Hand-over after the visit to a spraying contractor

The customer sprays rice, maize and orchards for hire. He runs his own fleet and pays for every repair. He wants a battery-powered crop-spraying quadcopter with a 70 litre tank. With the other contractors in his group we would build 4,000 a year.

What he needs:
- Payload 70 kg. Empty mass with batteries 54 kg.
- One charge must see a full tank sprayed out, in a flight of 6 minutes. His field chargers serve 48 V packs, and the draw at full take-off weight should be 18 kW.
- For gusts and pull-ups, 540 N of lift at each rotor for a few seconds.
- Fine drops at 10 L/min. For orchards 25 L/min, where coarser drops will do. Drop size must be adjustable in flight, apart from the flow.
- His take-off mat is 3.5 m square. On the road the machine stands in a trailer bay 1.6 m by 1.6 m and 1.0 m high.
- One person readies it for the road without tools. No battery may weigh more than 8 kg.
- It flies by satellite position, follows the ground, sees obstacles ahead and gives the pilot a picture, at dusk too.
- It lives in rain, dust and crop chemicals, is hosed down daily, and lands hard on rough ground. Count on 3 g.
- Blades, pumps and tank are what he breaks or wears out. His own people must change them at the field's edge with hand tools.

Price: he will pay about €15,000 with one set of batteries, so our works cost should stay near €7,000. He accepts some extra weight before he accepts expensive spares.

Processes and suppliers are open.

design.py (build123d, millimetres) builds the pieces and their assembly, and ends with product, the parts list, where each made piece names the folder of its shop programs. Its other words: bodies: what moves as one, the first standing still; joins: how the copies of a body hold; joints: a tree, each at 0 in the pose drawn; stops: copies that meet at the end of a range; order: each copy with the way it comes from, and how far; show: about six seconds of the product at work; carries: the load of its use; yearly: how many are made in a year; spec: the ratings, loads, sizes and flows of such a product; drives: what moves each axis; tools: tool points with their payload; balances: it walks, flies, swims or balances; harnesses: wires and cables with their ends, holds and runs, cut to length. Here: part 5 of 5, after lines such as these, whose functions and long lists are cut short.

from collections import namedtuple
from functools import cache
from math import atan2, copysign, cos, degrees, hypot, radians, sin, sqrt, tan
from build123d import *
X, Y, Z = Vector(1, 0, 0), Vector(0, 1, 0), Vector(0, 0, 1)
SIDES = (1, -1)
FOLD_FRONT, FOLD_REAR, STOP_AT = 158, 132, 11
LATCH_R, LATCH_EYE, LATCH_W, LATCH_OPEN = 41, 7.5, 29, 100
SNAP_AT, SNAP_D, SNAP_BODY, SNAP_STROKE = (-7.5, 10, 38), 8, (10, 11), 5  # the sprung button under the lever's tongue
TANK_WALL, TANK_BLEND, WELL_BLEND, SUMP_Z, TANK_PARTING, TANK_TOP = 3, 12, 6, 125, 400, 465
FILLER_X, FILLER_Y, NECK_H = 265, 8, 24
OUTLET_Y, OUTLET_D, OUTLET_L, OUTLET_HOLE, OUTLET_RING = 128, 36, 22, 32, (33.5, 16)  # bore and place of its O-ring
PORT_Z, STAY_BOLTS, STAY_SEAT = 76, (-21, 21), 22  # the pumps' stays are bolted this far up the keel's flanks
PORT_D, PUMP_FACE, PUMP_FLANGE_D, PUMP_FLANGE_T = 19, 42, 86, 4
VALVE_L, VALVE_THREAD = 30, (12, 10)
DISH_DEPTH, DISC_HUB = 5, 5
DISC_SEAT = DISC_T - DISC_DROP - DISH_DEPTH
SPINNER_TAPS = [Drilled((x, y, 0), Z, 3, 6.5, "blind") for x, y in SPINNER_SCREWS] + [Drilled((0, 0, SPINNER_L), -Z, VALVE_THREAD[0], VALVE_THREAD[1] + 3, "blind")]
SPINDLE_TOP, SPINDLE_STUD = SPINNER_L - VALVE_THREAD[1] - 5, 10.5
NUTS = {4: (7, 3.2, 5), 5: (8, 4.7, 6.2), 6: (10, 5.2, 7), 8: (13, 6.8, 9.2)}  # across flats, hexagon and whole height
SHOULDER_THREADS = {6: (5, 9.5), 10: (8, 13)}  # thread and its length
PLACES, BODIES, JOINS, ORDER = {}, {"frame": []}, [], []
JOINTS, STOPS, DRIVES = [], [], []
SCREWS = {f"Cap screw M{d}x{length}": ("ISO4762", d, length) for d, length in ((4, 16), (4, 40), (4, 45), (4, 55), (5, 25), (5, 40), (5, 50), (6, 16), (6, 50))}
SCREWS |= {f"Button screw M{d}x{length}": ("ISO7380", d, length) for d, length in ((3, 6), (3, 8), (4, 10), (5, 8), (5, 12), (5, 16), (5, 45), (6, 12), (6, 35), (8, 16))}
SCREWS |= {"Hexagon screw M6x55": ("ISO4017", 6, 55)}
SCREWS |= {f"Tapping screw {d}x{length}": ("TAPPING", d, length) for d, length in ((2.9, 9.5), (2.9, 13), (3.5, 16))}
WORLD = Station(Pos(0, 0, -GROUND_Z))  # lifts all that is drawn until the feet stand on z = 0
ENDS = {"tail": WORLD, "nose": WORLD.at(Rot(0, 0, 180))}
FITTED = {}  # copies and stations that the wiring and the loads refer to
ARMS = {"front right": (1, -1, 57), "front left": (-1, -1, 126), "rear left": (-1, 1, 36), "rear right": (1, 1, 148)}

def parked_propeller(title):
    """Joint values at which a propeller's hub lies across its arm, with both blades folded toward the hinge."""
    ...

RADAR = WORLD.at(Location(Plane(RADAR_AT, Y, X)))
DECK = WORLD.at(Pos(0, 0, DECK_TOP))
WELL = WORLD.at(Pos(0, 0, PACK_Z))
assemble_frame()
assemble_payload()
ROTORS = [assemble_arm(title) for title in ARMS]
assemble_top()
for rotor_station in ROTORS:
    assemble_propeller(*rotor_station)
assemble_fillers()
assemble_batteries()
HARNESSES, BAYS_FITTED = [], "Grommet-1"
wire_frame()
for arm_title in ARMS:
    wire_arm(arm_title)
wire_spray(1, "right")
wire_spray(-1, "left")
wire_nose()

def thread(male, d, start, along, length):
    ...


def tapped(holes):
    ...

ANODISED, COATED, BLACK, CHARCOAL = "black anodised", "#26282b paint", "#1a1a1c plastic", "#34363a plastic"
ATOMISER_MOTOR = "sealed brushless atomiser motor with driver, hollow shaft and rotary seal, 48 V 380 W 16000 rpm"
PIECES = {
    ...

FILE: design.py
    "Atomiser motor": {"bought": ATOMISER_MOTOR, "grams": 400, "finish": ANODISED, "threads": tapped(SPINNER_TAPS)},
    "Atomiser spindle": {"bought": ATOMISER_MOTOR, "grams": 42, "finish": "stainless steel", "threads": [thread(True, 6, (0, 0, DISC_SEAT - DISC_HUB), -Z, SPINDLE_STUD)]},
    "Anti-drip valve": {"bought": "anti-drip check valve M12, opening at 0.2 bar, with cap nut for hose 13 x 10", "grams": 12, "finish": BLACK, "threads": [thread(True, VALVE_THREAD[0], (0, 0, 0), -Z, VALVE_THREAD[1])]},
    "Washer M6": {"bought": "ISO7089 M6"},
    "Clinch nut": {"bought": "CLINCH M4"},
    "Mast nut": {"bought": "CLINCH M5"},
    **{piece: {"bought": f"{standard} {'M' * (standard != 'TAPPING')}{d}x{length}", "finish": "stainless steel"} for piece, (standard, d, length) in SCREWS.items()},
    **{f"Shoulder screw {d}x{length}": {"bought": f"shoulder screw ISO 7379 {d} x {length}", "material": "stainless steel 304", "finish": "stainless steel",
                                        "threads": [thread(True, SHOULDER_THREADS[d][0], (0, 0, -length), -Z, SHOULDER_THREADS[d][1])]} for d, length in ((6, 50), (10, 25))},
    **{f"Locknut M{d}": {"bought": f"ISO10511 M{d}", "finish": "stainless steel"} for d in NUTS},
}
PAYLOAD_KG, PEAK_THRUST = 70, 540
SPRAYING = {joint["joint"]: 1800 if "rotor" in joint["joint"] else 3600 for joint in DRIVES}
PARKED = {joint: value + SPRAYING.get(joint, 0) for title in ARMS for joint, value in parked_propeller(title).items()}

product = {
    "name": "Crop-spraying quadcopter, 70 litres",
    "yearly": 4000,
    "pieces": PIECES,
    "bodies": BODIES,
    "joins": JOINS,
    "joints": JOINTS,
    "stops": STOPS,
    "drives": DRIVES,
    "tools": [{"on": "Tank-1", "at": WORLD.point(0, 0, 316), "payload_kg": PAYLOAD_KG}],
    "balances": True,  # it flies
    "harnesses": HARNESSES,
    "order": ORDER,
    "show": [
        {"move": SPRAYING, "seconds": 3, "steady": True},
        {"move": PARKED, "seconds": 1},
        {"move": {f"{title} catch": SNAP_STROKE for title in ARMS}, "seconds": 0.3},
        {"move": {f"{title} latch": LATCH_OPEN for title in ARMS}, "seconds": 0.5},
        {"move": {"front right arm": FOLD_FRONT, "front left arm": FOLD_FRONT}, "seconds": 1},
        {"move": {"rear right arm": FOLD_REAR, "rear left arm": FOLD_REAR}, "seconds": 1},
    ],
    "carries": [{"on": ["Tank-1"], "newtons": round(PAYLOAD_KG * 9.81)}],
    "spec": {"grams": 54000, "volts": 48, "watts": 18000, "run_hours": 0.1,
             "loads": [{"on": FITTED[title, "hub"], "newtons": PEAK_THRUST, "way": [0, 0, 1]} for title in ARMS],
             "flows": [{"of": "water", "bar": 0.04, "in": WORLD.point(side * FILLER_X, FILLER_Y, TANK_TOP - 70), "out": WORLD.point(side * (PUMP_FACE - 3), OUTLET_Y, PORT_Z), "bore": 12} for side in SIDES]},
}
